**Six-axis palletizing robot arm**

**Who needs it**
- A public postal operator is re-equipping its parcel depots. The arm sorts small cartons and stacks them on pallets beside a belt.
- The contract goes to the cheapest offer that meets every line below. Depot fitters do the repairs.

**What it must do**
- Carry 10 kg, gripper included, at a reach of 1.45 m from its vertical centre line to the wrist centre.
- Work all round itself, a full circle.
- With the gripper pointing down, 1.0 m from the centre line, bring the gripper's mounting face to any height from 0.3 to 1.6 m above the floor.
- Swing half a turn with full load in 1.5 s.
- Standing at full reach, show no more than 1 mm of play at the tool flange.

**Safety and upkeep**
- Hold its load when the power fails. Staff must then be able to free one joint at a time.
- Keep its position through six months without power.
- Let fitters change the wrist without opening the joints behind it.

**What it must fit**
- Tool flange to ISO 9409-1-40-4-M6.
- The depots' carton gripper, which has eight M6 threads on a 96 mm circle and is changed often.
- The depots' control cabinet, with six 200 V servo outputs and 24 V.
- Lifting gear: at most 360 kg, with whatever the arm stands on.
- Indoor halls, 5 to 40 °C, with dust and splashes: IP54.

**Volume, cost and maker**
- 200 a year.
- Cost of making: €14,000 at most, without the cabinet.
- The maker is a general machine builder. It cannot grind gear teeth after hardening, and has no budget for permanent moulds.

The designer's answer:

**What the carton asks of each joint**

I split the 1,450 mm reach into a 150 mm shoulder offset, a 700 mm lower arm and a 600 mm forearm. The gripper face lies 103 mm beyond the wrist centre. At full stretch the load alone puts 10 × 9.81 × 1.403 = 138 N m on the shoulder. With the arm's own weight I estimate 585 N m, plus 15 N m of friction, to be confirmed by weighing.

| Axis | Must hold, N m | Drive gives, rated / peak | What sets the rating |
|---|---|---|---|
| 1, turn | 0 (inertia only) | 660 / 800 | motor: 4.8 × 154 × 0.9 |
| 2, shoulder | 600 (estimate) | 660 / 1300 | the same motor and ratio |
| 3, elbow | 146 (estimate) | 215 / 400 | motor: 3.18 × 75.6 × 0.9 |
| 4, forearm roll | 21, wrist tilted sideways, load centre 0.2 m out | 30 / 60 | gears and bearings; the motor could give 65 |
| 5, wrist tilt | 21, load centre 0.2 m out | 24 / 51 | reducer |
| 6, flange | 10, load 0.1 m off centre | 11 / 23 | reducer |

**Choices that shape the arm**

| Choice | Taken | Alternative | Why it loses |
|---|---|---|---|
| Height | 500 mm pedestal | foot on the floor | At 1.6 m the wrist would be 1,217 mm above the shoulder and 850 mm out: 1,484 mm, and the arm has 1,300 |
| Gears, axes 1 to 4 | spur gears in the castings | bought precision reducers | Four of them take too much of €14,000 |
| Last mesh, axes 1 to 4 | split gear with springs | one solid gear | 1.6 mm of play at the flange from axis 2 alone |
| Stop of axis 1 | dog drags a loose finger | dog against a fixed post | Their widths come off the full circle |
| Wrist motors | in the wrist fork | in the elbow | Concentric shafts would fill the forearm and tie the wrist to the elbow |

The pedestal puts the shoulder 986 mm above the floor, near the middle of the wrist's working heights.

**Closing the play without ground teeth**

Teeth left as hardened need room for distortion: 0.1 mm at module 2.5. On axis 2 that is 0.1 / 105 = 0.95 mrad at the last wheel, and the faster meshes add 0.21. Over 1,365 mm from shoulder to flange this makes 1.6 mm.

So each output gear of axes 1 to 4 is split, and springs press its halves against both flanks of the pinion. Weight pulls both ways within the ranges of axes 2 to 4, so their springs must exceed it:

- Axis 2: 8 springs × 159 N/mm × 6.5 mm × 0.076 m = 630 N m, against 585, or 595 with the load's centre 0.2 m out.
- Axis 3: 8 × 70 × 5 × 0.059 = 165 N m, against 146, or 156 likewise. Both margins are slim on estimated weights, so the links must be weighed and the springs measured.
- Axis 4: 6 × 20 × 3.5 × 0.035 = 15 N m, against 11 with the load's centre at the gripper's face. At 0.2 m out it is 21, which opens this mesh: 0.06 / 45 × 65 = 0.1 mm at the flange.

Axis 1 bears no weight torque and gets weaker springs.

Axes 1 and 2 share a three-stage train of 154:1. At 180°/s the motor turns 4,630 rpm, within its 5,000. Axes 5 and 6 use bought strain-wave reducers, each driven by a toothed belt, that of axis 6 through a pair of mitre gears as well; they are small enough to afford and fit inside the wrist.

**Stops that survive a runaway**

Axis 1 has a soft steel finger that bends in a crash and is then renewed. On axes 2 and 3 cast dogs meet polyurethane blocks just past the range. I estimate 50 kN on the dog of axis 2, so the lower arm is ductile iron. In work the arm is lightly stressed: even the full 1,300 N m at its 96 × 70 mm neck, with 8 mm walls, gives under 30 MPa.

The same crash puts 50 kN × 0.11 m = 5.5 kN m into the pedestal. Both its plates are therefore 20 mm thick, where S235 yields at 225 MPa. I let each tip over the far wall of the 250 × 150 mm column and bend along the near wall only, in the worst direction for each:

- Top plate: 5.5 / 0.325 = 16.9 kN on two foot bolts, 75 mm beyond a wall 150 mm wide, gives 127 MPa. At 12 mm it would be 353, and the plate that carries the whole arm would bend.
- Floor plate: 5.5 / 0.285 = 19.3 kN on two anchors, 135 mm beyond a wall 250 mm wide, gives 156 MPa. At 15 mm it would be 278.
- Welds: 5.5 / 0.142 = 39 kN on a wall 250 mm wide gives 31 MPa in a fillet with a 5 mm throat, which runs right round the column at both ends.

**Materials and processes at 200 a year**

Sand patterns suit this number without permanent moulds. They ask for draft, even walls, and 3 mm of stock on machined faces.

| Pieces | Material | Process |
|---|---|---|
| Base, gear housing, shoulder and their lids | cast iron | sand cast, milled |
| Lower arm | ductile iron | cored sand casting, milled |
| Elbow, collar, wrist fork, tilt body, covers | aluminium A356 | sand cast, milled |
| Forearm tube | aluminium 6061-T6 | turned |
| Gears and pinions | 16MnCr5 | turned, hobbed, case hardened; seats ground |
| Hollow shafts, spindle, trunnion, drive shaft | 42CrMo4 | turned; running seats ground, except the trunnion's |
| Gripper adapter | steel C45 | turned |
| Pedestal | S235 | laser-cut plates and sawn hollow section, welded |
| Connector box, guard, flat covers | steel DC01 | laser-cut, bent or rolled where needed |

From the elbow outwards the castings are aluminium. Iron would weigh 2.7 times as much there, and axis 2 has only 60 N m to spare.

**Bought parts and the way for the cables**

Motors come with brakes and resolvers. Bearings, reducers, mitre gears, belts, seals and buffers are bought too. The harness runs through the hollow shafts of axes 1 to 4, in plastic liners. One slack turn in the base and one in the elbow take up the twist of axes 1 and 4.

A measuring board in the connector box reads the six resolvers and counts turns from its own cell when the power is off. A brake board lets a hand box with its own 24 V open one brake at a time.

**Building it and taking the wrist off**

Each large gearbox is filled from the motor end to the slow end, then closed by its lid. Pins hold the split gears in line until they mesh. The shoulder unit goes on the base, then come lower arm, elbow and wrist.

The pinions of axes 3 and 4 enter their ball bearings in place, where no press reaches, so their housings are warmed to 80 °C first.

Four slanting screws, reached from outside the fork, hold the wrist. A fitter opens its two covers, unplugs the motors and takes it off; the elbow stays closed.

**Check against the brief**

| Target | Verdict |
|---|---|
| 10 kg at 1.45 m | Not shown yet: with the load's centre within 0.2 m of the wrist centre and 0.1 m of the flange's axis, axis 2 has 8 per cent to spare, on estimated weights. The arm must be weighed, and the buyer asked where that centre lies |
| Full circle | Met: ±180° |
| 0.3 to 1.6 m high at 1.0 m | Met: the wrist lies 1,031 and 1,112 mm from the shoulder, of 1,300; it tilts 96° of 115 |
| Half turn in 1.5 s | To be tested: 800 N m on about 80 kg m² gives 10 rad/s², so about 1.3 s |
| Play of 1 mm | To be confirmed once the links are weighed and the springs measured: standing, an estimated 0.40 mm upright and 0.32 sideways, 0.5 together, or 0.6 with the wrist tilted sideways |
| Hold on power loss | Met: the brake of axis 2 holds 12 × 154 = 1,850 N m, that of axis 3 4.5 × 75.6 = 340, against 600 and 146; those of axes 4 to 6 hold 74, 56 and 35, against 21, 21 and 10 |
| Free one joint | Met at the release socket, with the hand box; it has its own 24 V and is supplied with each arm. Axis 2 or 3 sinks when freed, so the arm must be slung first |
| Six months without power | To be tested: 1,500 mAh / 0.22 mA is nine months |
| Wrist changed alone | Met: four screws, reached from outside the fork, free it |
| Tool flange, gripper, cabinet | Flange and gripper met: standard flange, adapter with eight holes on 96 mm. The cabinet's voltages fit; the buyer must say whether its outputs give 9 A for axes 1 and 2 |
| 360 kg | To be weighed: an estimated 341, of which the pedestal is 91 |
| IP54, 5 to 40 °C | To be tested; shaft seals, O-rings and sealant are in place |
| €14,000 | Not costed; to be priced before the offer. Spur gears, sand castings and a welded pedestal serve it |

Weak spots, of which all but the first stay open:

- Fast moves can overcome the springs, so the play opens until the arm settles.
- The tooth flanks of axis 2 run at an estimated 1,480 MPa at rated torque and 1,810 at peak, where case-hardened steel endures about 1,500. Their life under the real load cycle must be worked out, and the 32.5 mm face widened if it falls short; then they need a life test.
- The elbow pinion's bearing takes an estimated 4.9 kN at peak torque, against a static rating of 5.4. Its load and life must be calculated, or a larger bearing fitted.
- Axes 4 to 6 have no hard stops; only the controller limits them. A runaway of axis 4 would wind up the harness: it needs a stop, or the buyer's answer that the cabinet limits it safely.

design.py (build123d, millimetres) builds the pieces and their assembly, and ends with product, the parts list, where each made piece names the folder of its shop programs. Part 1 of 5:

FILE: design.py
"""Six-axis robot arm, 10 kg at 1.45 m, with spur gearboxes built into its castings, on a pedestal."""

import functools
import math
from typing import NamedTuple

from build123d import *


# ------------------------------------------------------------------ Axes
MOUNTING_HEIGHT = 500  # top of the pedestal above the floor
SHOULDER_OFFSET, SHOULDER_HEIGHT, LOWER_ARM, FOREARM, WRIST = 150, 486.5, 700, 600, 65
POSE = (162, -90, -2, 6, -27, 0)  # from the zero: lower arm upright, forearm level
RANGES = ((-180, 180), (-90, 150), (-245, 65), (-200, 200), (-115, 115), (-400, 400))
SPEEDS = (180, 180, 185, 385, 400, 460)
PAYLOAD = 10

# ------------------------------------------------------------------ Shop practice
STOCK = 3  # on cast faces that are machined
DRAFT = 1.2
PRINT = 25  # length of a core print
LEAD_IN, EDGE_BREAK = 0.5, 0.5
PRESS, SLIP = 0.03, 0.02  # added to, or taken off, the shaft
BACKLASH = {0.8: 0.06, 1: 0.06, 1.5: 0.07, 2.5: 0.1}  # of a mesh, by its module: it covers 0.05 of run-out from the quench, the scatter of the bores, and 20 K between gears and housing
SHIM = 0.5  # a pack behind one ring of each pair of tapered bearings, chosen to preload them
END_PLAY = 0.3  # taken off a shaft's shoulder between two ball bearings
CORD, CORD_ROOM = 2.5, 1.9  # of the O-rings, and the depth that they lie in
PITCH = {3: 0.5, 4: 0.7, 5: 0.8, 6: 1, 8: 1.25, 10: 1.5, 12: 1.75, 16: 2}  # ISO 261 coarse
CLEARANCE = {3: 3.4, 4: 4.5, 5: 5.5, 6: 6.6, 8: 9, 10: 11, 12: 13.5, 16: 18}  # ISO 273 medium
SPOTFACE = {3: 6.5, 4: 8, 5: 10, 6: 11, 8: 15, 10: 18, 12: 20, 16: 33}  # DIN 974
CENTRE = [(0, 0)]


# ------------------------------------------------------------------ Outlines and plain solids
def polar(radius, angle):
    return radius * math.cos(math.radians(angle)), radius * math.sin(math.radians(angle))


def ring_of(count, radius, start=0):
    return [polar(radius, start + 360 * k / count) for k in range(count)]


def corners(half_x, half_y, about=(0, 0)):
    return [(about[0] + i * half_x, about[1] + j * half_y) for i, j in ((1, -1), (1, 1), (-1, 1), (-1, -1))]


def oblong(x0, x1, y0, y1, r):
    """The corner circles of a rectangle."""
    return [(x, y, r) for x, y in corners((x1 - x0) / 2 - r, (y1 - y0) / 2 - r, ((x0 + x1) / 2, (y0 + y1) / 2))]


def moved(spots, by):
    return [(x + by[0], y + by[1], *rest) for x, y, *rest in spots]


def angle_of(spot, seen_from=(0, 0)):
    return math.degrees(math.atan2(spot[1] - seen_from[1], spot[0] - seen_from[0]))


def both_sides(circles):
    """Circles up the right side, and their mirror images down the left."""
    return circles + [(-x, y, r) for x, y, r in circles[::-1] if x]


def included(a, b, opposite):
    """The angle between two sides of a triangle."""
    return math.degrees(math.acos((a * a + b * b - opposite * opposite) / (2 * a * b)))


def outline(circles, grow=0, z=0):
    """A band drawn anticlockwise round circles (x, y, r); a negative radius is a hollow."""
    rounds = [(Vector(x, y, z), r + grow) for x, y, r in circles]
    if len(rounds) == 1:
        return Wire.make_circle(rounds[0][1], Plane(rounds[0][0]))
    spans = list(zip(rounds, rounds[1:] + rounds[:1]))
    normals = [math.degrees(math.atan2((b - a).Y, (b - a).X) - math.acos((ra - rb) / (b - a).length)) for (a, ra), (b, rb) in spans]
    edges = []
    for k, ((a, ra), (b, rb)) in enumerate(spans):
        wrap = (normals[k] - normals[k - 1]) % 360 - 360 * (ra < 0)
        edges.append(Edge.make_three_point_arc(*(a + Vector(polar(ra, normals[k - 1] + wrap * t)) for t in (0, 0.5, 1))))
        edges.append(Edge.make_line(a + Vector(polar(ra, normals[k])), b + Vector(polar(rb, normals[k]))))
    return Wire(edges)


def area(circles, grow=0, z=0):
    return Face(outline(circles, grow, z))


def lean(height, draft=DRAFT):
    return abs(height) * math.tan(math.radians(draft))


def lofted(*sections, rounded=()):
    """A solid ruled through sections (circles, grow, z), with the edges at the heights in rounded (z, radius) blended."""
    solid = Solid.make_loft([outline(*section) for section in sections], ruled=True)
    for z, radius in rounded:
        solid = solid.fillet(radius, [e for e in solid.edges() if all(abs(v.Z - z) < 1e-4 for v in e.vertices())])
    return solid


def slab(circles, z0, z1, edge=0, grow=0, draft=DRAFT):
    """An outline drawn from z0 to z1 with draft, its far edge rounded."""
    return lofted((circles, grow, z0), (circles, grow - lean(z1 - z0, draft), z1), rounded=[(z1, edge)] * bool(edge))


def boss(at, radius, z0, z1, edge=0):
    return slab([(*at, radius)], z0, z1, edge)


def wall_boss(at, radius, z0, z1, plan):
    """A boss that flares into the nearest wall of a plan, so that no wedge of sand stands between them."""
    gap = outline(plan).closest_points(Vertex(*at, 0))[0] - Vector(at)
    return slab([(*at, radius), (at[0] + gap.X, at[1] + gap.Y, radius + 0.6 * gap.length)], z0, z1)


def side_boss(face, radius, z0, z):
    """A round boss at a height on a wall that faces +X; it runs on toward the parting, to z0, so that the pattern draws."""
    way = math.copysign(1, z - z0)
    section = lambda half, at: (oblong(face - 12, face - lean(at - z0), -half, half, 2), 0, at)
    return lofted(section(radius + lean(z - z0), z0), *(section(half - 0.1, z + way * rise) for half, rise in (polar(radius, a) for a in (0, 25, 50, 72))))


def rod(d, z0, z1, at=(0, 0)):
    return Solid.make_cylinder(d / 2, abs(z1 - z0), Plane((*at, min(z0, z1))))


def prism(circles, z0, z1, grow=0):
    return Solid.extrude(area(circles, grow, z0), (0, 0, z1 - z0))


def beyond(plane, reach=1500):
    """All that lies on the front side of a plane."""
    return plane * prism(oblong(-reach, reach, -reach, reach, 1), 0, reach)


# ------------------------------------------------------------------ Turned profiles
def steps(z, *lengths):
    """A stepped line (r, z) from a start and (diameter, end) pairs."""
    ends = [z] + [end for _, end in lengths]
    return [(d / 2, at) for (d, end), start in zip(lengths, ends) for at in (start, end)]


class Turned(NamedTuple):
    """A piece of revolution about Z: its outside and its bore, both with z rising."""
    outside: list
    inside: list = ()
    chamfer: float = LEAD_IN

    def section(self):
        """The half section, anticlockwise, with a chamfer on each square outer corner."""
        line = [Vector(p) for p in (*self.outside, *(self.inside[::-1] or ((0, self.outside[-1][1]), (0, self.outside[0][1]))))]
        points = []
        for before, here, after in zip(line[-1:] + line, line, line[1:] + line[:1]):
            come, go = here - before, after - here
            if here.X and come.normalized().cross(go.normalized()).Z > 0.99 and min(come.length, go.length) > 1.5 * self.chamfer:
                points += [here - come.normalized() * self.chamfer, here + go.normalized() * self.chamfer]
            else:
                points.append(here)
        return [(p.X, p.Y) for p in points]

    def sketch(self):
        return Face(Wire.make_polygon([(r, 0, z) for r, z in self.section()]))


# ------------------------------------------------------------------ Machined features
class Cut(NamedTuple):
    """A machined feature. It starts in a plane, and the tool comes from that plane's front (out 1) or back (out -1)."""
    kind: str
    name: str
    plane: Plane
    out: int
    spots: list = ()
    d: float = 0
    depth: float = 0
    thread: float = 0
    pitch: float = 0
    shape: Face = None


def side(name, level):
    """The plane at a level along an axis, seen from one side. Spots in it are (x, y), (x, z) or (y, z)."""
    plane = {"X": Plane.YZ.offset(level), "Y": Plane.XZ.offset(-level), "Z": Plane.XY.offset(level)}[name[1]]
    return plane, (1 if name[0] == "+" else -1) * (-1 if name[1] == "Y" else 1)


def radial(angle, radius):
    """The upright plane at a radius from Z that faces outward at that angle; its spots are (along, z)."""
    return Plane(polar(radius, angle), x_dir=polar(1, angle + 90), z_dir=polar(1, angle)), 1


def faced(name, at):
    return Cut("face", name, *at)


def pocket(name, at, shape, cutter=20):
    return Cut("pocket", name, *at, d=cutter, shape=shape)


def ring_groove(name, at, bore, outside, room):
    """A pocket for a ring about the origin, with that much room on each side of it."""
    return pocket(name, at, (area([(0, 0, outside / 2 + room)]) - area([(0, 0, bore / 2 - room)])).face(), 16)._replace(spots=CENTRE)


def milled(name, at, spots, d, depth):
    return Cut("round", name, *at, spots, d, depth)


def seat(name, at, spots, d, depth):
    """A fine bore with a lead-in."""
    return Cut("seat", name, *at, spots, d, depth)


def drilled(name, at, spots, d, depth):
    return Cut("drill", name, *at, spots, d, depth)


def sunk(name, at, spots, d):
    """Counterbores or spot faces whose floors lie in the plane."""
    return Cut("sink", name, *at, spots, d)


def reamed(name, at, spots, d, depth):
    return Cut("ream", name, *at, spots, d, depth)


def dowel_seat(name, at, spots, d, depth):
    """The hole that holds a dowel, from an undersize reamer; the dowel slips in the other piece."""
    return reamed(name, at, spots, d - SLIP, depth)


def zero_mark(at, spot):
    """A dimple. With an axis at its zero, those on its two links stand in line, and its turn count is set there; but for those on the neck."""
    return drilled("zero mark", at, [spot], 3, 2.5)


def cross_hole(d, z, across):
    """For a spring pin along X."""
    return drilled("cross pin", side("+X", across / 2), [(0, z)], d, across + 1)


def tapped(name, at, spots, size, thread, pitch=None):
    pitch = pitch or PITCH[size]
    return Cut("tap", name, *at, spots, size, thread + 2 * pitch, thread, pitch)


def screw_holes(name, at, spots, size, depth):
    """Spot faces in the plane, and clearance holes under them."""
    return [sunk(f"{name} heads", at, spots, SPOTFACE[size]), drilled(name, at, spots, CLEARANCE[size], depth)]


def pilot(cut):
    """The stock drill that goes before a tap or reamer."""
    return math.ceil(round(cut.d - cut.pitch, 2) * 10) / 10 if cut.kind == "tap" else round(cut.d - 0.2, 1)


def machine(*cuts, reach=400):
    """Takes the features out of the part being built."""
    for cut in cuts:
        r, depth = cut.d / 2, cut.depth
        if cut.kind == "face":
            tools = [prism(oblong(-900, 900, -900, 900, 1), 0, cut.out * reach)]
        elif cut.kind == "pocket":
            tools = [Solid.extrude(cut.shape, (0, 0, cut.out * reach))]
        else:
            line = [(r, reach), (r, -depth)]
            if cut.kind == "seat":
                line = [(r + LEAD_IN, reach), (r + LEAD_IN, 0), (r, -LEAD_IN), (r, -depth)]
            elif cut.kind in ("tap", "ream"):
                full, end = (cut.thread, depth) if cut.kind == "tap" else (depth, depth + 1)
                line = [(r, reach), (r, -full), (pilot(cut) / 2, -full), (pilot(cut) / 2, -end)]
            section = Face(Wire.make_polygon([(x, 0, cut.out * z) for x, z in ((0, reach), *line, (0, line[-1][1]))]))
            tools = [Pos(*spot) * Solid.revolve(section, 360, Axis.Z) for spot in cut.spots]
        add([cut.plane * tool for tool in tools], mode=Mode.SUBTRACT)


def threads_of(*cuts):
    """The tapped holes among features, as the product lists them."""
    return [{"male": False, "d": c.d, "pitch": c.pitch, "from": tuple(c.plane.from_local_coords((*s, 0))), "to": tuple(c.plane.from_local_coords((*s, -c.out * c.thread)))}
            for c in cuts if c.kind == "tap" for s in c.spots]


# ------------------------------------------------------------------ Gears
class Gear(NamedTuple):
    """Involute spur teeth of 20 degrees, one of them on +X."""
    module: float
    teeth: float
    shift: float = 0
    backlash: float = 0.01

    @property
    def tip(self):
        return self.module * (self.teeth + 2 + 2 * self.shift)

    def flank(self, over=0):
        """(radius, half angle of the tooth) from the root to the tip."""
        pressure, pitch = math.radians(20), self.module * self.teeth / 2
        base, root, tip = pitch * math.cos(pressure), self.tip / 2 - 2.25 * self.module, self.tip / 2 + over
        involute = lambda a: math.tan(a) - a
        thick = self.module * (math.pi / 2 + 2 * self.shift * math.tan(pressure)) - self.backlash
        low = max(base, root)
        radii = [root] * (root < base - 0.05) + [low + (tip - low) * t for t in (0, 0.4, 1)]
        return [(r, math.degrees(thick / (2 * pitch) + involute(pressure) - involute(math.acos(min(base / r, 1))))) for r in radii]

    def gaps(self, z):
        """The tooth gaps, as a sketch at that height."""
        flank, edges = self.flank(over=0.05), []
        for k in range(self.teeth):
            rise, fall, following = ([polar(r, 360 * n / self.teeth + way * half) for r, half in flank] for n, way in ((k, -1), (k, 1), (k + 1, -1)))
            edges += [Edge.make_line(rise[-1], fall[-1]), Edge.make_line(fall[0], following[0])]
            for line in (rise, fall):
                edges += [Edge.make_three_point_arc(*line[-3:])] + [Edge.make_line(*line[:2])] * (len(line) == 4)
        return Pos(0, 0, z) * Face(Wire.make_circle(self.tip / 2 + 2), [Wire(edges)])


class Stage(NamedTuple):
    module: float
    pinion_teeth: int
    wheel_teeth: int
    shift: float = 0

    play = property(lambda s: BACKLASH[s.module])
    pinion = property(lambda s: Gear(s.module, s.pinion_teeth, s.shift, s.play / 2))
    wheel = property(lambda s: Gear(s.module, s.wheel_teeth, -s.shift, s.play / 2))
    centres = property(lambda s: s.module * (s.pinion_teeth + s.wheel_teeth) / 2)
    ratio = property(lambda s: s.wheel_teeth / s.pinion_teeth)


def shaft_spots(stages, radii, motor_angle, way=1):
    """Where the shafts of a train stand, from the slow end to the motor, each at its radius from the joint's axis."""
    angles = [motor_angle]
    for k in range(len(stages) - 1, 0, -1):
        angles.insert(0, angles[0] - way * included(radii[k], radii[k - 1], stages[k].centres))
    return [polar(r, a) for r, a in zip(radii, angles)]


def meshed(stages, spots, turn):
    """The shafts' places, each turned so that its pinion meshes with the wheel before it."""
    places, before = [], (0, 0)
    for stage, spot in zip(stages, spots):
        way = angle_of(spot, before)
        turn, before = way + 180 + 180 / stage.pinion_teeth - (turn - way) * stage.ratio, spot
        places.append(Pos(*spot) * Rot(0, 0, turn % 360))
    return places


class Toothed(NamedTuple):
    """A turned blank with teeth from z0 to z1."""
    blank: Turned
    gear: Gear
    z0: float
    z1: float

    def build(self):
        revolve(self.blank.sketch(), Axis.Z)
        extrude(self.gear.gaps(self.z0), self.z1 - self.z0, dir=(0, 0, 1), mode=Mode.SUBTRACT)


class Spring(NamedTuple):
    wire: float
    outside: float
    coils: float
    free: float
    fitted: float


TAKE_UP_PLAY, TAKE_UP_GAP = 0.06, 0.1  # of a take-up gear on its hub, and beside its output gear


class TakeUp(NamedTuple):
    """The springs that lie half in an output gear and half in its take-up gear, at a level along Z. They turn the take-up gear one way (1 or -1), until the two bear on both flanks of the pinion.
    They are wound up in a fixture; pins through the setting holes keep the teeth in line until they are in mesh, and are then pulled."""
    stage: Stage
    spring: Spring
    count: int
    radius: float
    level: float
    corner: float  # radius in the pockets
    way: int = 1
    side_room: float = 0.2

    turn = property(lambda s: s.way * math.degrees(2 * s.stage.play / (s.stage.module * s.stage.wheel_teeth)))
    angles = property(lambda s: [360 * k / s.count for k in range(s.count)])

    def pockets(self, face, loose=False):
        """In that face of the output gear, or of the take-up gear if loose. One end of each is flat across the whole spring, and bears on it; the other leaves room for its free length."""
        way, half, end = self.way if loose else -self.way, self.spring.outside / 2, self.spring.fitted / 2
        strip = lambda room, long: area(oblong(self.radius - half - room, self.radius + half + room, *sorted((way * end, way * (end - long))), self.corner))
        plan = (strip(self.side_room, self.spring.free + 2) + strip(self.corner, 2 * self.corner + 0.5)).face()
        floor = side(face, self.level - int(face[0] + "1") * (half + 0.1))
        return [pocket("spring pocket", floor, Rot(0, 0, angle - loose * self.turn) * plan, 2 * self.corner) for angle in self.angles]

    def setting_holes(self, at, radius, d, depth):
        return drilled("setting holes", at, ring_of(2, radius, 180 / self.count), d, depth)

    def places(self, frame):
        return [frame * Rot(0, 0, angle) * Pos(self.radius, -self.spring.fitted / 2, self.level) * Rot(-90, 0, 0) for angle in self.angles]


# ------------------------------------------------------------------ Bought units
class Motor(NamedTuple):
    """An AC servo motor with holding brake and resolver, made to the robot maker's drawing. Its flange lies on z = 0, its body above; its sockets face +X, or +Z if they are in its rear end."""
    name: str
    square: float
    length: float
    spigot: float
    bolt_circle: float
    screw: int
    flange: float
    shaft: float
    stickout: float
    socket: float  # bore in the shaft's end for a pinion; 0 for a shaft with a flat
    pin: tuple  # the spring pin through shaft and pinion: diameter, length, and distance from the shaft's end; without one, the bore ends in a flat
    rated: float
    peak: float
    grams: int
    rear_sockets: bool = False
    side_sockets: float = 0  # their height, if they stand on the body and not on the resolver's cap

    def bolts(self, about=(0, 0)):
        return corners(self.bolt_circle / math.sqrt(8), self.bolt_circle / math.sqrt(8), about)

    def pad(self, about=(0, 0), grow=0):
        half = self.square / 2 + grow
        return oblong(about[0] - half, about[0] + half, about[1] - half, about[1] + half, 0.12 * self.square + grow)

    def terminal(self, which):
        """The mouth of the power (1) or resolver (-1) socket, with z pointing out of it."""
        if self.rear_sockets:
            return Plane((0, which * 0.11 * self.square, self.length + 2), x_dir=(1, 0, 0))
        out, high = (self.square / 2 + 6, self.side_sockets) if self.side_sockets else (0.45 * self.square, self.length - 13)
        return Plane((out, which * 0.11 * self.square, high), x_dir=(0, 0, 1), z_dir=(1, 0, 0))


SPIGOT_DEPTH, RESOLVER_CAP = 3, 25
PINION_SHANK, PINION_PRESS, PINION_FLAT = 24, 0.02, 6  # depth of the bore for a pinion, its interference, and the length of its flat
# A pinion is pressed in with the resolver's cap off and the shaft's rear end on an anvil, so that no force passes the motor's bearings.
MOTOR_KIT = "24 V brake, resolver, thermistor and shaft seal"  # the brakes hold 12, 4.5, 1.3 and 0.7 N m; the wrist's motor turns 6000 rpm, the others 5000
BIG_MOTOR = Motor(f"AC servo motor 1.5 kW 200 V 9 A with {MOTOR_KIT}, 100 flange", 100, 138, 80, 115, 8, 14, 22, 18, 14, (5, 22, 9), 4.8, 14.3, 5600, side_sockets=85)
ELBOW_MOTOR = Motor(f"AC servo motor 1 kW 200 V 5.7 A with {MOTOR_KIT}, 80 flange", 80, 135, 70, 90, 6, 8, 19, 16, 12, (), 3.18, 9.5, 3500)
ROLL_MOTOR = Motor(f"AC servo motor 400 W 200 V 2.5 A with {MOTOR_KIT}, 60 flange", 60, 110, 50, 70, 5, 7, 17, 3, 12, (), 1.27, 3.8, 1600)
WRIST_MOTOR = Motor(f"AC servo motor 200 W 200 V 1.6 A with {MOTOR_KIT}, 54 flange", 54, 98, 30, 60, 4, 8, 8, 27, 0, (), 0.64, 1.9, 1050, rear_sockets=True)
SHAFT_FLAT = 0.7  # depth of the flat that drives a pulley or a pinion


class Ring(NamedTuple):
    """A bearing, seal or washer, standing on z = 0."""
    name: str
    bore: float
    outside: float
    width: float
    cage: tuple = ()  # of a tapered bearing, from its maker's table: the bore of the shoulder behind its cup, and the depth that its cage needs there
    warming: float = 0  # K that its seat must bear on top of its fit, where that grows faster than steel

    @property
    def race(self):
        """The diameter at which the inner ring ends."""
        return self.bore + 0.32 * (self.outside - self.bore)

    def tight(self, d):
        """Tapered bearings sit m5 and N7, and shims set their clearance; ball bearings sit k5 and K7, which leaves them some of their C3."""
        return round((0.003 if self.cage else 0.001) * math.sqrt(d), 3)

    journal = property(lambda s: s.bore + s.tight(s.bore))
    housing = property(lambda s: s.outside - s.tight(s.outside) - round(1e-5 * s.warming * s.outside, 3))
    in_aluminium = property(lambda s: s._replace(warming=25))


def lip_seal(bore, outside, width):
    return Ring(f"shaft seal FKM {bore}x{outside}x{width}", bore, outside, width)


B32920 = Ring("tapered roller bearing 32920, 100x140x25", 100, 140, 25, (131, 5))
B32912 = Ring("tapered roller bearing 32912, 60x85x17", 60, 85, 17, (78, 3))
B32908 = Ring("tapered roller bearing 32908, 40x62x15", 40, 62, 15, (57, 3))
B30204 = Ring("tapered roller bearing 30204, 20x47x15.25", 20, 47, 15.25, (41, 2))
B6810 = Ring("ball bearing 6810-2RS/C3, 50x65x7", 50, 65, 7)
B6302 = Ring("ball bearing 6302/C3, 15x42x13", 15, 42, 13)
B608 = Ring("ball bearing 608-2RS/C3, 8x22x7", 8, 22, 7)


def bearing_seat(name, way, level, spot, bearing, extra=0):
    """A seat from the face at level, and behind it a relief, so that the shoulder meets the outer ring only."""
    at, depth, (relief, deep) = side(way, level), bearing.width + extra, bearing.cage or (math.ceil(bearing.race) + 3, 1)
    return [seat(name, at, [spot], bearing.housing, depth), milled(f"{name} relief", at, [spot], relief, depth + deep)]


def sealed_seat(name, way, level, bearing, extra, seal, lip, depth):
    """On the joint's axis: a bearing's seat, the room for its cage, and the seat of a seal that goes in before it and stops against a lip with that bore."""
    behind = level - int(way[0] + "1") * (bearing.width + extra + bearing.cage[1])
    return [*bearing_seat(f"{name} bearing", way, level, (0, 0), bearing, extra), seat(f"{name} seal", side(way, behind), CENTRE, seal.outside, seal.width),
            milled(f"{name} lip", side(way, behind), CENTRE, lip, depth - abs(level - behind))]


def shim(bearing):
    return Ring(f"shim pack {bearing.cage[0]}x{bearing.outside}x{SHIM}", bearing.cage[0], bearing.outside - 0.2, SHIM)


def make_o_ring(circles):
    """It lies in the corner of a recess with that outline; z = 0 is its middle."""
    path = outline(circles, -CORD / 2)
    with BuildPart() as part:
        with BuildSketch(Plane(path @ 0, z_dir=path % 0)):
            Circle(CORD / 2)
        sweep(path=path)
    return part.part


def make_ring(ring):
    with BuildPart() as part:
        revolve(Turned(steps(0, (ring.outside, ring.width)), steps(0, (ring.bore, ring.width)), 0.3).sketch(), Axis.Z)
    return part.part


def make_inner_ring(bearing):
    return make_ring(bearing._replace(outside=bearing.race))


def make_outer_ring(bearing):
    return make_ring(bearing._replace(bore=bearing.race + 0.06))


def motor_holes(motor):
    if motor.socket:
        return drilled("bolts", side("-Z", 0), motor.bolts(), CLEARANCE[motor.screw], motor.flange)
    return tapped("bolts", side("-Z", 0), motor.bolts(), motor.screw, motor.flange)


def make_stator(motor):
    cap = motor.length - RESOLVER_CAP
    with BuildPart() as part:
        extrude(area(motor.pad()), cap, dir=(0, 0, 1))
        add(rod(motor.spigot - SLIP, -SPIGOT_DEPTH, 0))
        add(rod(0.72 * motor.square, cap, motor.length))
        for which in (1, -1):
            with Locations(motor.terminal(which)):
                Box(14, 0.18 * motor.square, 0.2 * motor.square, align=(Align.CENTER, Align.CENTER, Align.MAX))
        if motor.socket:  # the corners of the body are fluted for the hex key
            machine(sunk("flutes", side("+Z", motor.flange), motor.bolts(), SPOTFACE[motor.screw] + 4))
        machine(motor_holes(motor), drilled("shaft", side("-Z", 0), CENTRE, motor.shaft + 0.06, cap))
    return part.part


def shaft_flat(d, z0, z1):
    return Solid.make_box(d, 2 * d, z1 - z0, Plane((d / 2 - SHAFT_FLAT, -d, z0)))


def make_rotor(motor):
    with BuildPart() as part:
        add(rod(motor.shaft, -motor.stickout, motor.length - RESOLVER_CAP - 0.1))
        floor = PINION_SHANK - motor.stickout
        if motor.pin:
            add(rod(motor.socket, -motor.stickout, floor), mode=Mode.SUBTRACT)
            machine(cross_hole(motor.pin[0], motor.pin[2] - motor.stickout, motor.shaft))
        elif motor.socket:
            add(rod(motor.socket, -motor.stickout, floor) - shaft_flat(motor.socket + 0.04, floor - PINION_FLAT + 1, floor), mode=Mode.SUBTRACT)
        else:
            add(shaft_flat(motor.shaft, -motor.stickout, -PULLEY_Z[1] + CHEEK[1]), mode=Mode.SUBTRACT)
    return part.part


@functools.cache
def make_screw(standard):
    """ISO4762 cap screws of class 12.9 and ISO7380 button heads of class 10.9; z = 0 is under the head."""
    d, length = map(float, standard.split("M")[1].split("x"))
    tip = min(0.12 * d, 0.6)
    if standard.startswith("ISO4762"):
        r, high, key = {3: 5.5, 4: 7, 5: 8.5, 6: 10, 8: 13, 10: 16, 12: 18, 16: 24}[d] / 2, d, {3: 2.5, 4: 3, 5: 4, 6: 5, 8: 6, 10: 8, 12: 10, 16: 14}[d]
        head = [(r, 0), (r, 0.9 * high), (r - 0.1 * high, high)]
    else:
        r, high, key = {3: 5.7, 4: 7.6, 5: 9.5, 6: 10.5}[d] / 2, 0.55 * d, {3: 2, 4: 2.5, 5: 3, 6: 4}[d]
        head = [(r, 0), (r, 0.15 * high), (0.9 * r, 0.42 * high), (0.68 * r, 0.77 * high), (0.46 * r, high)]
    with BuildPart() as part:
        with BuildSketch(Plane.XZ):
            Polygon((0, -length), (d / 2 - tip, -length), (d / 2, tip - length), (d / 2, 0), *head, (0, high), align=None)
        revolve(axis=Axis.Z)
        with BuildSketch(Plane.XY.offset(high)):
            RegularPolygon(key / 2, 6, major_radius=False)
        extrude(amount=-0.55 * high, mode=Mode.SUBTRACT)
    return part.part


def make_dowel(d, length):
    with BuildPart() as part:
        revolve(Turned(steps(0, (d, length)), chamfer=d / 10).sketch(), Axis.Z)
    return part.part


def make_diamond_dowel(d, length, shank, oversize):
    """Its shank is round. Its head, beyond an undercut, is ground to g6 and relieved to two lands, so that it locates along Y only."""
    with BuildPart() as part:
        revolve(Turned(steps(0, (d + oversize, shank), (d - 0.6, shank + 1), (d - SLIP / 2, length)), chamfer=d / 10).sketch(), Axis.Z)
        with BuildSketch(Plane.XY.offset(shank)):
            Circle(d)
            Polygon((0.4 * d, 0), (0, 0.7 * d), (-0.4 * d, 0), (0, -0.7 * d), align=None, mode=Mode.SUBTRACT)
        extrude(amount=length - shank, mode=Mode.SUBTRACT)
    return part.part


def make_spring_pin(d, length):
    """ISO 8752, along Z about its middle, as it lies in its hole."""
    with BuildPart() as part:
        revolve(Turned(steps(-length / 2, (d + 0.04, length / 2)), steps(-length / 2, (0.6 * d, length / 2)), d / 12).sketch(), Axis.Z)
        Box(d, d / 10, length, align=(Align.MIN, Align.CENTER, Align.CENTER), mode=Mode.SUBTRACT)
    return part.part


def make_set_screw(d, length):
    """ISO 4026; z = 0 is its top."""
    with BuildPart() as part:
        revolve(Turned(steps(-length, (d, 0))).sketch(), Axis.Z)
        with BuildSketch():
            RegularPolygon(d / 4, 6, major_radius=False)
        extrude(amount=-0.6 * d, mode=Mode.SUBTRACT)
    return part.part


def make_hexagon(across, high, bore):
    with BuildPart() as part:
        with BuildSketch():
            RegularPolygon(across / 2, 6, major_radius=False)
            Circle(bore / 2, mode=Mode.SUBTRACT)
        extrude(amount=high)
    return part.part


PLUG, PLUG_PITCH, PLUG_LENGTH = 10, 1, 8  # DIN 906 M10x1


def make_oil_plug():
    with BuildPart() as part:
        revolve(Turned(steps(-PLUG_LENGTH, (PLUG, 0))).sketch(), Axis.Z)
        with BuildSketch():
            RegularPolygon(2.5, 6, major_radius=False)
        extrude(amount=-4, mode=Mode.SUBTRACT)
    return part.part


BREATHER_BORE = (5, 2.5)  # its diameter, and its depth up to the filter


def make_breather_plug():
    """It breathes through its hexagon socket, whose floor is a sintered filter."""
    with BuildPart() as part:
        add(make_oil_plug())
        machine(drilled("air way", side("-Z", -PLUG_LENGTH), CENTRE, *BREATHER_BORE))
    return part.part


def oil_port(name, at, spot, depth):
    return [sunk(f"{name} face", at, [spot], 15), drilled(name, at, [spot], PLUG - PLUG_PITCH, depth), tapped(name, at, [spot], PLUG, PLUG_LENGTH + 2, PLUG_PITCH)]


KEY_GAP = 0.2


def key_outline(width, z0, z1):
    """A DIN 6885 A key or its seat, in the plane (y, z)."""
    return [(0, z0 + width / 2, width / 2), (0, z1 - width / 2, width / 2)]


def make_key(width, high, z0, z1):
    """A parallel key that stands on x = 0."""
    with BuildPart() as part:
        extrude(Plane.YZ * area(key_outline(width, z0, z1)), high, dir=(1, 0, 0))
    return part.part


def make_plate(circles, thick, *holes, edge=0):
    """A flat piece with round holes, given as (spots, diameter), and a chamfer round both faces."""
    with BuildPart() as part:
        with BuildSketch():
            add(area(circles))
            for spots, d in holes:
                with Locations(*spots):
                    Circle(d / 2, mode=Mode.SUBTRACT)
        extrude(amount=thick)
        if edge:
            chamfer([rim for face in part.faces().filter_by(Axis.Z) for rim in face.outer_wire().edges()], edge)
    return part.part


# ================================================================== Gear set of axes 1 and 2
# z runs along the joint's axis, from the face that the hollow shaft is screwed to, toward the motor.
# All shafts stand on bored centres. On both axes a take-up gear closes the last mesh, and 0.7 minutes of arc are left at the joint.
BIG_STAGES = LAST, MIDDLE, FIRST = Stage(2.5, 15, 84, 0.45), Stage(1.5, 22, 102), Stage(1, 17, 101, 0.3)
BIG_RADII = (LAST.centres, 87.5, 110)  # pinion shaft, cluster and motor from the joint's axis
LID_BOSS, LID_OUTSIDE, LID_FLOOR, MOTOR_WALL, MOTOR_FACE, SEAL_BOSS = 2, 32, 44, 122, 140, 154
MOTOR_HOLE_DEPTH = 14.8  # of the tap drill for the motor's screws, whose point stays clear of the oil chamber
SHAFT_SPIGOT, SHAFT_PILOT, SHAFT_BORE = 4, 94, 40
MAIN_GEAR_Z, SECOND_WHEEL_Z, FIRST_WHEEL_Z = (46, 80), (91, 107), (108, 120)
MAIN_BEARING_Z, PINION_BEARING_Z = 17.5, (27, MOTOR_WALL + 1)
MAIN_SEAL, END_SEAL = lip_seal(95, 120, 8), lip_seal(55, 72, 8)  # both tracks lie under the bearing seats, so that no cone is pressed over them
LIP_RAMP = (0.5, 2.5)  # from a shaft's pilot up to its seal track
MAIN_SEAL_Z, END_SEAL_Z = MAIN_BEARING_Z - SHIM - B32920.cage[1] - MAIN_SEAL.width, MOTOR_WALL + B32912.width + B32912.cage[1]
MAIN_LIP, END_LIP = 110, 60
NEEDLES, NEEDLES_Z = Ring("needle roller cup HK1612, 16x22x12", 16, 22, 12), (92, 107.5)
THRUST_WASHER, CLUSTER_END_PLAY = Ring("bronze thrust washer 16x28x2", 16.1, 28, 2), 0.5
MAIN_SHIM, PINION_SHIM = shim(B32920), shim(B30204)
*SHAFT_SCREWS, SHAFT_DOWEL = ring_of(11, 36, 360 / 11)
GEAR_SCREWS = ring_of(14, 43)
GEAR_BORE, GEAR_WEB, GEAR_RECESS, WHEEL_BORE, CLUSTER_SEAT = 68, 65, 106, 25, 28
WHEEL_KEY, WHEEL_KEY_DEPTH, WHEEL_HUB = (8, 7, 93, 118), 4, (38, 120)
PIN, PIN_SEAT, PIN_DEPTH, WHEEL_ROOM = 16, 14, 15, 108
# The bridge carries the free end of the cluster pin. It finds its place on the pin, and is then screwed to two posts; its origin is on the pin, X points away from the joint's axis.
BRIDGE_Z, BRIDGE_POSTS = (83.5, SECOND_WHEEL_Z[0] - THRUST_WASHER.width - CLUSTER_END_PLAY, 98), [polar(65, angle) for angle in (52, 138)]
BRIDGE, BRIDGE_SCREW_SEAT = [(0, 0, 17), *((*spot, 11) for spot in BRIDGE_POSTS)], 90
BRIDGE_CUTS = [milled("room for the cluster", side("+Z", BRIDGE_Z[1]), CENTRE, WHEEL_ROOM, 0), reamed("pin", side("+Z", BRIDGE_Z[1]), CENTRE, PIN, BRIDGE_Z[1] - BRIDGE_Z[0] + 1),
               *screw_holes("screws", side("-Z", BRIDGE_SCREW_SEAT), BRIDGE_POSTS, 8, BRIDGE_Z[2] - BRIDGE_SCREW_SEAT + 1)]

HOLLOW_SHAFT = Turned(
    steps(-SHAFT_SPIGOT, (SHAFT_PILOT - SLIP, LIP_RAMP[0]))
    + steps(LIP_RAMP[1], (MAIN_SEAL.bore, MAIN_BEARING_Z - 2), (B32920.journal, MAIN_BEARING_Z + B32920.width), (112, MAIN_GEAR_Z[0]), (GEAR_BORE - SLIP, MOTOR_WALL),
            (B32912.journal, MOTOR_WALL + B32912.width), (END_SEAL.bore, SEAL_BOSS - 0.5)),
    steps(-SHAFT_SPIGOT, (SHAFT_BORE, SEAL_BOSS - 0.5)), 0.8)
HOLLOW_SHAFT_CUTS = [
    tapped("end screws", side("-Z", -SHAFT_SPIGOT), SHAFT_SCREWS, 12, 18),
    reamed("dowel", side("-Z", -SHAFT_SPIGOT), [SHAFT_DOWEL], 8, 11),
    tapped("gear screws", side("+Z", MAIN_GEAR_Z[0]), GEAR_SCREWS, 10, 19)]
MAIN_GEAR_INSIDE = steps(MAIN_GEAR_Z[0], (GEAR_BORE, GEAR_WEB), (GEAR_RECESS, MAIN_GEAR_Z[1]))
MAIN_GEAR_CUTS = [drilled("screws", side("+Z", GEAR_WEB), GEAR_SCREWS, CLEARANCE[10], GEAR_WEB - MAIN_GEAR_Z[0] + 1)]
# The output gear of axis 1 is split. Its thin half turns on the hub of the other, over the shaft's shoulder; springs of 32 N/mm press the two against both flanks of the pinion, with 83 N m.
TAKE_UP_SPLIT, TAKE_UP_BORE, SETTING_HOLES = 53, 104, (70, 6)  # the holes' radius from the axis, and their diameter
TAKE_UP = TakeUp(LAST, Spring(1.6, 8, 8, 28, 24), count=8, radius=82, level=TAKE_UP_SPLIT, corner=2, side_room=2)
TAKE_UP_Z = (MAIN_GEAR_Z[0], TAKE_UP_SPLIT - TAKE_UP_GAP)
TAKE_UP_GEAR = Toothed(Turned(steps(TAKE_UP_Z[0], (LAST.wheel.tip, TAKE_UP_Z[1])), steps(TAKE_UP_Z[0], (TAKE_UP_BORE, TAKE_UP_Z[1]))), LAST.wheel, *TAKE_UP_Z)
TURRET_GEAR_CUTS = [*TAKE_UP.pockets("-Z"), TAKE_UP.setting_holes(side("-Z", TAKE_UP_SPLIT), *SETTING_HOLES, 10)]
TAKE_UP_GEAR_CUTS = [TAKE_UP.setting_holes(side("+Z", TAKE_UP_SPLIT), *SETTING_HOLES, TAKE_UP_SPLIT - TAKE_UP_Z[0] + 1), *TAKE_UP.pockets("+Z", loose=True)]
# On axis 2 the fixed half carries the arm when it leans forward. Springs of 159 N/mm give 630 N m, so that the take-up gear carries it and its load when it leans right back.
# For that torque the take-up gear has a wide rim, which runs in a groove of the lid, and a raised ring for the springs, which lies in a recess of the fixed half.
# The fixed half bears the springs' torque on top of the arm's, so its rim rises toward the bridge.
MAIN_SPLIT, MAIN_RIM_DROP, MAIN_RIM_RISE, MAIN_RIM_BORE, MAIN_SPRING_RING, MAIN_SETTING_HOLES = 50, 13, 2.5, 180, (112, 187), (84, 6)
MAIN_TAKE_UP = TakeUp(LAST, Spring(4, 20, 4, 36.5, 30), count=8, radius=76, level=59, corner=4, way=-1)
MAIN_TAKE_UP_Z = (MAIN_GEAR_Z[0] - MAIN_RIM_DROP, MAIN_SPLIT - 3 * TAKE_UP_GAP, MAIN_TAKE_UP.level - 3 * TAKE_UP_GAP)
MAIN_TAKE_UP_GEAR = Toothed(Turned(steps(MAIN_TAKE_UP_Z[0], (LAST.wheel.tip, MAIN_TAKE_UP_Z[1]), (MAIN_SPRING_RING[1], MAIN_TAKE_UP_Z[2])),
                                   steps(MAIN_TAKE_UP_Z[0], (MAIN_RIM_BORE, MAIN_GEAR_Z[0]), (TAKE_UP_BORE, MAIN_TAKE_UP_Z[1]), (MAIN_SPRING_RING[0], MAIN_TAKE_UP_Z[2]))), LAST.wheel, *MAIN_TAKE_UP_Z[:2])
MAIN_GEAR_POCKETS = [ring_groove("recess", side("-Z", MAIN_TAKE_UP.level), *MAIN_SPRING_RING, 0.5), *MAIN_TAKE_UP.pockets("-Z"),
                     MAIN_TAKE_UP.setting_holes(side("-Z", MAIN_TAKE_UP.level), *MAIN_SETTING_HOLES, 10)]
MAIN_TAKE_UP_GEAR_CUTS = [MAIN_TAKE_UP.setting_holes(side("+Z", MAIN_TAKE_UP.level), *MAIN_SETTING_HOLES, MAIN_TAKE_UP.level - MAIN_GEAR_Z[0] + 1), *MAIN_TAKE_UP.pockets("+Z", loose=True)]


def output_gear(split, rise=0):
    """The fixed half, with the hub for the take-up gear under its teeth; its rim stands over its body by the rise."""
    top = MAIN_GEAR_Z[1] + rise
    rim = steps(MAIN_GEAR_Z[1], (MAIN_RIM_BORE, top)) if rise else []
    return Toothed(Turned(steps(MAIN_GEAR_Z[0], (TAKE_UP_BORE - TAKE_UP_PLAY, split), (LAST.wheel.tip, top)), MAIN_GEAR_INSIDE + rim), LAST.wheel, split, top)


def pinion_shaft(drop, rise=0):
    """Its teeth and its journal in the lid reach further out by the drop, and its teeth further in by the rise."""
    end, teeth = PINION_BEARING_Z[0] - drop, (MAIN_GEAR_Z[0] - drop - 1, MAIN_GEAR_Z[1] + rise + 1)
    return Toothed(Turned(steps(end, (B30204.journal, end + B30204.width), (27, teeth[0]), (LAST.pinion.tip, teeth[1]), (32, SECOND_WHEEL_Z[0]),
                                (WHEEL_BORE + PRESS, PINION_BEARING_Z[1]), (B30204.journal, PINION_BEARING_Z[1] + B30204.width))), LAST.pinion, *teeth)


TURRET_GEAR, MAIN_GEAR = output_gear(TAKE_UP_SPLIT), output_gear(MAIN_SPLIT, MAIN_RIM_RISE)
PINION_SHAFT, LONG_PINION_SHAFT = pinion_shaft(0), pinion_shaft(MAIN_RIM_DROP, MAIN_RIM_RISE)
PINION_SHAFT_CUTS = [pocket("keyseat", side("+X", WHEEL_BORE / 2 - WHEEL_KEY_DEPTH), area(key_outline(WHEEL_KEY[0], *WHEEL_KEY[2:])), 6)]
SECOND_WHEEL = Toothed(Turned(steps(SECOND_WHEEL_Z[0], (MIDDLE.wheel.tip, SECOND_WHEEL_Z[1]), WHEEL_HUB), steps(SECOND_WHEEL_Z[0], (WHEEL_BORE, WHEEL_HUB[1]))), MIDDLE.wheel, *SECOND_WHEEL_Z)
WHEEL_KEYWAY = (WHEEL_KEY[0], WHEEL_BORE / 2 - WHEEL_KEY_DEPTH + WHEEL_KEY[1] + KEY_GAP)
CLUSTER_PINION = Toothed(Turned(steps(SECOND_WHEEL_Z[0], (MIDDLE.pinion.tip, FIRST_WHEEL_Z[0]), (CLUSTER_SEAT - SLIP, FIRST_WHEEL_Z[1])),
                                steps(SECOND_WHEEL_Z[0], (NEEDLES.outside, FIRST_WHEEL_Z[1]))), MIDDLE.pinion, SECOND_WHEEL_Z[0], FIRST_WHEEL_Z[0])
FIRST_WHEEL = Toothed(Turned(steps(FIRST_WHEEL_Z[0], (FIRST.wheel.tip, FIRST_WHEEL_Z[1])), steps(FIRST_WHEEL_Z[0], (CLUSTER_SEAT, FIRST_WHEEL_Z[1]))), FIRST.wheel, *FIRST_WHEEL_Z)
CLUSTER_PIN = Turned(steps(BRIDGE_Z[0], (PIN - SLIP / 2, MOTOR_WALL), (PIN_SEAT + PRESS, MOTOR_WALL + PIN_DEPTH - 1)), chamfer=0.3)
CLUSTER_PIN_RELIEF = (13.4, MOTOR_WALL, MOTOR_WALL + 1.5)  # for the grinding wheel
MOTOR_SHAFT_END = MOTOR_FACE - BIG_MOTOR.stickout
MOTOR_PINION_Z = (FIRST_WHEEL_Z[0] - 0.5, FIRST_WHEEL_Z[1] + 0.5)
MOTOR_PINION = Toothed(Turned(steps(MOTOR_PINION_Z[0], (FIRST.pinion.tip, MOTOR_PINION_Z[1]), (15, MOTOR_SHAFT_END), (BIG_MOTOR.socket + PINION_PRESS, MOTOR_SHAFT_END + PINION_SHANK - 1))), FIRST.pinion, *MOTOR_PINION_Z)
MOTOR_PINION_CUTS = [cross_hole(BIG_MOTOR.pin[0], MOTOR_SHAFT_END + BIG_MOTOR.pin[2], BIG_MOTOR.socket)]


def keyway(width, to, z0, z1):
    return Solid.make_box(to, width, z1 - z0, Plane((0, -width / 2, z0)))


def snap_ring_groove(ring, z):
    """For a snap ring of the WR series that stands on that level."""
    return ring.bore, z, z + ring.width + 0.15


def cut_grooves(grooves):
    """Takes grooves (diameter, from, to) out of the part being built."""
    for d, z0, z1 in grooves:
        add(rod(2 * d, z0, z1) - rod(d, z0, z1), mode=Mode.SUBTRACT)


def make_turned(turned, cuts=(), grooves=()):
    with BuildPart() as part:
        revolve(turned.sketch(), Axis.Z)
        cut_grooves(grooves)
        machine(*cuts)
    return part.part


def make_gear(toothed, cuts=(), key=None, grooves=()):
    with BuildPart() as part:
        toothed.build()
        cut_grooves(grooves)
        machine(*cuts)
        if key:
            add(keyway(*key, toothed.blank.inside[0][1], toothed.blank.inside[-1][1]), mode=Mode.SUBTRACT)
    return part.part


def make_hollow_shaft():
    return make_turned(HOLLOW_SHAFT, HOLLOW_SHAFT_CUTS)


def make_main_gear():
    return make_gear(MAIN_GEAR, MAIN_GEAR_CUTS + MAIN_GEAR_POCKETS)


def make_turret_gear():
    return make_gear(TURRET_GEAR, MAIN_GEAR_CUTS + TURRET_GEAR_CUTS)


def make_take_up_gear():
    return make_gear(TAKE_UP_GEAR, TAKE_UP_GEAR_CUTS)


def make_main_take_up_gear():
    return make_gear(MAIN_TAKE_UP_GEAR, MAIN_TAKE_UP_GEAR_CUTS)


def make_spring(spring):
    return make_turned(Turned(steps(0, (spring.outside, spring.fitted)), steps(0, (spring.outside - 2 * spring.wire, spring.fitted)), 0.1))


def make_take_up_spring():
    return make_spring(TAKE_UP.spring)


def make_main_take_up_spring():
    return make_spring(MAIN_TAKE_UP.spring)


def make_pinion_shaft():
    return make_gear(PINION_SHAFT, PINION_SHAFT_CUTS)


def make_long_pinion_shaft():
    return make_gear(LONG_PINION_SHAFT, PINION_SHAFT_CUTS)


def make_second_wheel():
    return make_gear(SECOND_WHEEL, key=WHEEL_KEYWAY)


def make_cluster_pinion():
    return make_gear(CLUSTER_PINION)


def make_first_wheel():
    return make_gear(FIRST_WHEEL)


def make_cluster_pin():
    return make_turned(CLUSTER_PIN, grooves=[CLUSTER_PIN_RELIEF])

def make_cluster_bridge():
    with BuildPart() as part:
        extrude(area(BRIDGE, z=BRIDGE_Z[0]), BRIDGE_Z[2] - BRIDGE_Z[0], dir=(0, 0, 1))
        machine(*BRIDGE_CUTS)
    return part.part


def make_motor_pinion():
    return make_gear(MOTOR_PINION, MOTOR_PINION_CUTS)


def outward(spot):
    """A shaft's place, with X pointing away from the joint's axis."""
    return Pos(*spot) * Rot(0, 0, angle_of(spot))


def bridge_posts(spots):
    return [tuple((outward(spots[1]) * Pos(*post)).position)[:2] for post in BRIDGE_POSTS]


def motor_wall(spots):
    """The thick part of a housing's wall, which carries the bearings, the cluster pin and the motor. It reaches 9 beyond the corners of the motor's pocket."""
    pinion, _, motor = spots
    return [(*pinion, 38), (*motor, 75.5), (0, 0, 56)]


def motor_wall_cuts(spots):
    pinion, cluster, motor = spots
    inside, outside = side("-Z", MOTOR_WALL), side("+Z", MOTOR_FACE)
    return [
        pocket("inner face", inside, area([(*pinion, 32), (0, 0, 48)])),
        milled("room for the first wheel", inside, [cluster], WHEEL_ROOM, 0),
        milled("bridge posts", side("-Z", BRIDGE_Z[2]), bridge_posts(spots), 28, 0),
        tapped("bridge screws", side("-Z", BRIDGE_Z[2]), bridge_posts(spots), 8, 15),
        *sealed_seat("end", "-Z", MOTOR_WALL, B32912, 0, END_SEAL, END_LIP, SEAL_BOSS + STOCK + 1 - MOTOR_WALL),
        *bearing_seat("pinion bearing", "-Z", MOTOR_WALL, pinion, B30204, PINION_BEARING_Z[1] - MOTOR_WALL),
        seat("cluster pin", inside, [cluster], PIN_SEAT, PIN_DEPTH),
        pocket("motor face", outside, area(BIG_MOTOR.pad(motor, 0.5))),
        seat("motor spigot", outside, [motor], BIG_MOTOR.spigot, SPIGOT_DEPTH + CORD_ROOM),
        milled("pinion way", outside, [motor], 30, MOTOR_FACE - MOTOR_WALL + 3),
        tapped("motor screws", outside, BIG_MOTOR.bolts(motor), BIG_MOTOR.screw, 13)._replace(depth=MOTOR_HOLE_DEPTH)]


def cast_posts(spots):
    return [boss(spot, 13, MOTOR_WALL + 8, BRIDGE_Z[2] - 2) for spot in bridge_posts(spots)]


def gear_lid_cuts(spots, drop=0):
    """The two bearing seats and the seal seat that both lids have; the pinion's seat lies deeper by the drop."""
    return [
        *sealed_seat("main", "+Z", LID_FLOOR, B32920, LID_FLOOR - MAIN_BEARING_Z - B32920.width + SHIM, MAIN_SEAL, MAIN_LIP, LID_FLOOR - LID_BOSS + STOCK + 1),
        *bearing_seat("pinion bearing", "+Z", LID_FLOOR - drop, spots[0], B30204, LID_FLOOR - PINION_BEARING_Z[0] - B30204.width + SHIM)]


def lid_hubs(spots):
    return [boss((0, 0), 82, LID_OUTSIDE + 1, 12, 3), boss((0, 0), 74, 13, LID_BOSS - STOCK), boss(spots[0], 36, LID_OUTSIDE + 1, 18, 4)]


# ================================================================== Pedestal
# Both plates are thick enough to bear a crash of axis 2 (5.5 kN m) without yielding
TOP_PLATE, TOP_PLATE_THICK = oblong(-285, 200, -205, 205, 5), 20
PEDESTAL_MIDDLE = (-42, 0)
COLUMN = (250, 150, 8, 16)  # long, wide, wall, corner radius
FLOOR_PLATE, FLOOR_PLATE_THICK, ANCHORS, ANCHOR_HOLE = oblong(-250, 250, -250, 250, 20), 20, corners(210, 210), 22
COLUMN_LENGTH = MOUNTING_HEIGHT - TOP_PLATE_THICK - FLOOR_PLATE_THICK
FOOT_BOLTS = corners(196, 162, (-46, 0))


def make_floor_plate():
    return make_plate(FLOOR_PLATE, FLOOR_PLATE_THICK, (ANCHORS, ANCHOR_HOLE), (CENTRE, 40), edge=EDGE_BREAK)


def make_top_plate():
    return make_plate(TOP_PLATE, TOP_PLATE_THICK, (FOOT_BOLTS, CLEARANCE[16]), (CENTRE, 40), edge=EDGE_BREAK)


def make_column():
    long, wide, wall, corner = COLUMN
    with BuildPart() as part:
        with BuildSketch():
            RectangleRounded(long, wide, corner)
            RectangleRounded(long - 2 * wall, wide - 2 * wall, corner - wall, mode=Mode.SUBTRACT)
        extrude(amount=COLUMN_LENGTH)
    return part.part


# ================================================================== Base, connector box and guard
# z = 0 is the mounting face; the connector box looks toward -X.
FOOT, FOOT_THICK = oblong(-277, 190, -200, 200, 28), 22
FOOT_PIN_HOLES = [(138, -185), (138, 185)]  # pilots for dowels, drilled on into the seat once the arm is aligned
BASE_TOP, CONE, CONE_WALL, BASE_CROWN = 184, (108, 66), 13, 24  # the cone that carries axis 1
GUARD_RADIUS, GUARD_THICK, GUARD_HIGH, GUARD_WRAP, GUARD_END = 186, 2, 210, 125, 21
GUARD_STEP = (8, 4)  # its lower edge steps up before each end: degrees into the curve, and height
GUARD_RING, GUARD_RING_THICK = (168, 193), 4
GUARD_RIB_HIGH, GUARD_RIB_SCREWS, GUARD_SCREW_Z = 42, (-88, -30, 30, 88), (33, 87, 141, 195)
BOX_FRONT, BOX_HALF, BOX_THICK, BEND_RADIUS, BOX_FLANGE = -268, 139, 3, 3, 27
BOX_SCREWS = corners(42, 121, (-199, 0))
BOX_CORNER = (GUARD_RADIUS - BOX_HALF * math.sin(math.radians(GUARD_WRAP))) / math.cos(math.radians(GUARD_WRAP))
BOX_EAR_Z, BOX_EAR_LENGTH, BOX_EAR_ANGLE = (FOOT_THICK + 6.5, GUARD_HIGH - 7), 21, GUARD_WRAP - 90
BOX_BACK = BOX_CORNER - BEND_RADIUS * math.tan(math.radians(BOX_EAR_ANGLE / 2))
PANEL_THICK, BOX_FRAME_THICK = 2, 5
PANEL_SCREWS = [(y, 201) for y in (-119, 0, 119)] + [(y, z) for y in (-130, 130) for z in (50, 110, 170)]
PANEL_WINDOWS = {"tool": (91, 116, 38, 38), "power": (30, 115, 37, 62), "signal": (-30, 83, 37, 37), "bus": (-86, 90, 24, 32)}  # y, z, wide, high
PANEL_ROUNDS = ((-27, 146, 36), (-67, 151, 22), (-101, 152, 22))
SOCKET_DEPTH, SOCKET_EAR = 28, 6
BULKHEAD_LEAN, BULKHEAD_HIGH, GROMMET = 13, 189.2, (42, 50, 56)  # it shuts the box off from the open drum
BULKHEAD = Plane((-130, 0, FOOT_THICK), x_dir=(0, 1, 0), z_dir=Vector(1, 0, 0).rotate(Axis.Y, -BULKHEAD_LEAN))
BOX_SCREW_SEAT = 6.5
STOP_BLOCK, STOP_BLOCK_HIGH, STOP_BLOCK_SCREWS = oblong(-218, -194, -12, 50, 2), 26, [(-206, 18), (-206, 40)]
# The stop of axis 1 lies inside the guard. A dog on the lid drags a finger round the top of the cone, until one of two horns holds it: so the axis has a whole turn, and is stopped
# 1.5 degrees past each end of it. A crash at full speed (450 J) bends the soft finger 22 degrees round the horn, with 35 kN on the dog; finger and buffer are then renewed
STOP_ANGLE, FINGER_SWING, FINGER_THICK, FINGER_SEAT = 90, 13, 19.6, (130, 165.6)  # the seat's diameter and floor
FINGER_RING, FINGER_HALF, FINGER_TIP = 83, 12.5, (172, 6.5)  # the ring's radius, half the finger's width, and the place and half width of its tip
STOP_BUFFER, STOP_BUFFER_RADIUS = (16, 4, 18), 96  # long, thick and high
HORN_FACE, HORN_END, HORN_THICK = FINGER_HALF + STOP_BUFFER[1], 106, 35
FINGER_ROOM = [(0, 0, HORN_FACE), *((*polar(HORN_END + 10, STOP_ANGLE + way * FINGER_SWING), HORN_FACE) for way in (-1, 1))]
BOARD_AT, BOARD_SIZE, BOARD_THICK, SPACER = (-190, 0), (72, 150), 1.6, 10
BOARD_SCREWS = [(i * (BOARD_SIZE[0] / 2 - 5), j * (BOARD_SIZE[1] / 2 - 5)) for i in (-1, 1) for j in (-1, 0, 1)]
CELL_HOLDER, CELL_HOLDER_HOLES = (14, 50), [(0, -8.475), (0, 8.475)]  # Bulgin BX0123, for a CR123A
RESOLVER_PLUGS, BUS_PLUG, PLUG_HIGH = [(-22, 21 * (k - 2.5)) for k in range(6)], (28, -50), 9
BRAKE_BOARD_AT, BRAKE_BOARD_SIZE = (-190, -94), (72, 32)
BRAKE_BOARD_SCREWS = corners(BRAKE_BOARD_SIZE[0] / 2 - 5, BRAKE_BOARD_SIZE[1] / 2 - 5)
RELAY_PLUG, RELEASE_PLUG, BRAKE_PLUG = (-30, 0), (-12, 11), (12, 11)
CABLE_WINDOW, CABLE_WINDOW_BORE, EARTH_SCREW = (0, 80), 56, (-244, 92)
EARTH_STUD, EARTH_STUD_SIZE = (70, 62), (6, 12)  # on the back of the connector plate
GROMMET_SPOT = (0, round((CABLE_WINDOW[1] - BULKHEAD.origin.Z) / BULKHEAD.y_dir.Z, 1))


def guard_end_screws(way):
    return [(way * GUARD_END / 2, z) for z in GUARD_SCREW_Z]


def shaft_socket_cuts(way, level, back, wall):
    """The seat for the end of a hollow shaft, with its dowel, and its screws from behind."""
    floor = level - SHAFT_SPIGOT
    return [
        faced("shaft face", side(way, level)),
        seat("shaft spigot", side(way, level), CENTRE, SHAFT_PILOT, SHAFT_SPIGOT),
        milled("cable way", side(way, floor), CENTRE, SHAFT_BORE, wall),
        drilled("shaft screws", side(way, floor), SHAFT_SCREWS, CLEARANCE[12], wall),
        dowel_seat("dowel", side(way, floor), [SHAFT_DOWEL], 8, 10),
        milled("screw face", side(back, level - wall), CENTRE, 98, 0)]


BASE_CUTS = [
    faced("mounting face", side("-Z", 0)),
    *screw_holes("box screws", side("-Z", BOX_SCREW_SEAT), BOX_SCREWS, 6, FOOT_THICK - BOX_SCREW_SEAT + 1),
    *shaft_socket_cuts("+Z", BASE_TOP, "-Z", BASE_CROWN),
    pocket("room for the stop finger", side("+Z", FINGER_SEAT[1]), (area([(0, 0, FINGER_RING + 3)]) + area(FINGER_ROOM) - area([(0, 0, FINGER_SEAT[0] / 2 - 0.3)])).face(), 16),
    *screw_holes("foot bolts", side("+Z", FOOT_THICK - 1), FOOT_BOLTS, 16, FOOT_THICK),
    drilled("dowel pilots", side("+Z", FOOT_THICK), FOOT_PIN_HOLES, 8, FOOT_THICK + 1),
    tapped("board spacers", side("+Z", FOOT_THICK), moved(BOARD_SCREWS, BOARD_AT) + moved(BRAKE_BOARD_SCREWS, BRAKE_BOARD_AT), 3, 8),
    milled("cable window", side("-X", -CONE[0]), [CABLE_WINDOW], CABLE_WINDOW_BORE, 50),
    sunk("earth screw face", side("+Z", FOOT_THICK - 1), [EARTH_SCREW], 15), tapped("earth screw", side("+Z", FOOT_THICK - 1), [EARTH_SCREW], 6, 12),
    *(tapped("guard screw", radial(angle, GUARD_RADIUS), [(0, GUARD_SCREW_Z[0])], 5, 15) for angle in GUARD_RIB_SCREWS)]


def base_body():
    with BuildPart() as part:
        add(slab(FOOT, -STOCK, FOOT_THICK, 5))
        add(lofted(([(0, 0, CONE[0])], 0, FOOT_THICK - 1), ([(0, 0, CONE[1])], 0, BASE_TOP + STOCK)))
        with BuildSketch(Plane.XZ.rotated((0, 0, -100))):  # the rib that the guard is screwed to
            Polygon((GUARD_RADIUS - 13, FOOT_THICK - 1), (GUARD_RADIUS - 0.1, FOOT_THICK - 1), (GUARD_RADIUS - 0.4, GUARD_RIB_HIGH), (GUARD_RADIUS - 12, GUARD_RIB_HIGH), align=None)
        revolve(axis=Axis.Z, revolution_arc=200)
        for angle in (-112, -45, 45, 112):  # gussets
            add(Rot(0, 0, angle) * lofted((oblong(80, 165, -7, 7, 5), 0, FOOT_THICK - 1), (oblong(60, 76, -4.5, 4.5, 3), 0, 140)))
        for way in (1, -1):  # the horns of the stop
            horn = oblong(20, HORN_END, *sorted(way * y for y in (HORN_FACE - STOCK, HORN_FACE + HORN_THICK)), 6)
            add(Rot(0, 0, STOP_ANGLE + way * FINGER_SWING) * slab(horn, FOOT_THICK - 1, BASE_TOP + STOCK, grow=lean(BASE_TOP - FOOT_THICK)))
    return part.part


def base_room():
    mouth, top = [(0, 0, CONE[0] - CONE_WALL + 5)], [(0, 0, CONE[1] - CONE_WALL + 5)]
    return lofted((mouth, -2, -STOCK - PRINT), (mouth, 0, -STOCK), (top, 0, BASE_TOP - BASE_CROWN - STOCK), rounded=[(BASE_TOP - BASE_CROWN - STOCK, 5)])


def make_casting(body, room, cuts):
    with BuildPart() as part:
        add(body)
        if room:
            add(room, mode=Mode.SUBTRACT)
        machine(*cuts)
    return part.part


def make_base():
    return make_casting(base_body(), base_room(), BASE_CUTS)


def make_stop_finger():
    """It is ground flat and turns greased on its seat; the lid's faced hub, 0.8 over it, keeps it down. It tapers beyond the horns, so that it yields over a length."""
    tip, nose = FINGER_TIP
    with BuildPart() as part:
        with BuildSketch() as plan:
            Circle(FINGER_RING)
            Polygon((0, -FINGER_HALF), (HORN_END, -FINGER_HALF), (tip, -nose), (tip, nose), (HORN_END, FINGER_HALF), (0, FINGER_HALF), align=None)
            fillet(plan.vertices().filter_by_position(Axis.X, FINGER_RING - 5, FINGER_RING) + plan.vertices().group_by(Axis.X)[-1], 5)
            Circle(FINGER_SEAT[0] / 2, mode=Mode.SUBTRACT)
        extrude(amount=FINGER_THICK)
    return part.part


def make_pad(size):
    """A buffer about its middle; it is struck on +Y."""
    with BuildPart() as part:
        Box(*size)
        fillet(part.edges().group_by(Axis.Y)[-1], 1.5)
    return part.part


BOX_CUTS = [drilled("foot screws", side("-Z", FOOT_THICK), BOX_SCREWS, CLEARANCE[6], BOX_THICK + 2),
            *(drilled("guard screws", radial(way * GUARD_WRAP, GUARD_RADIUS), guard_end_screws(way), CLEARANCE[5], BOX_THICK + 2) for way in (1, -1))]
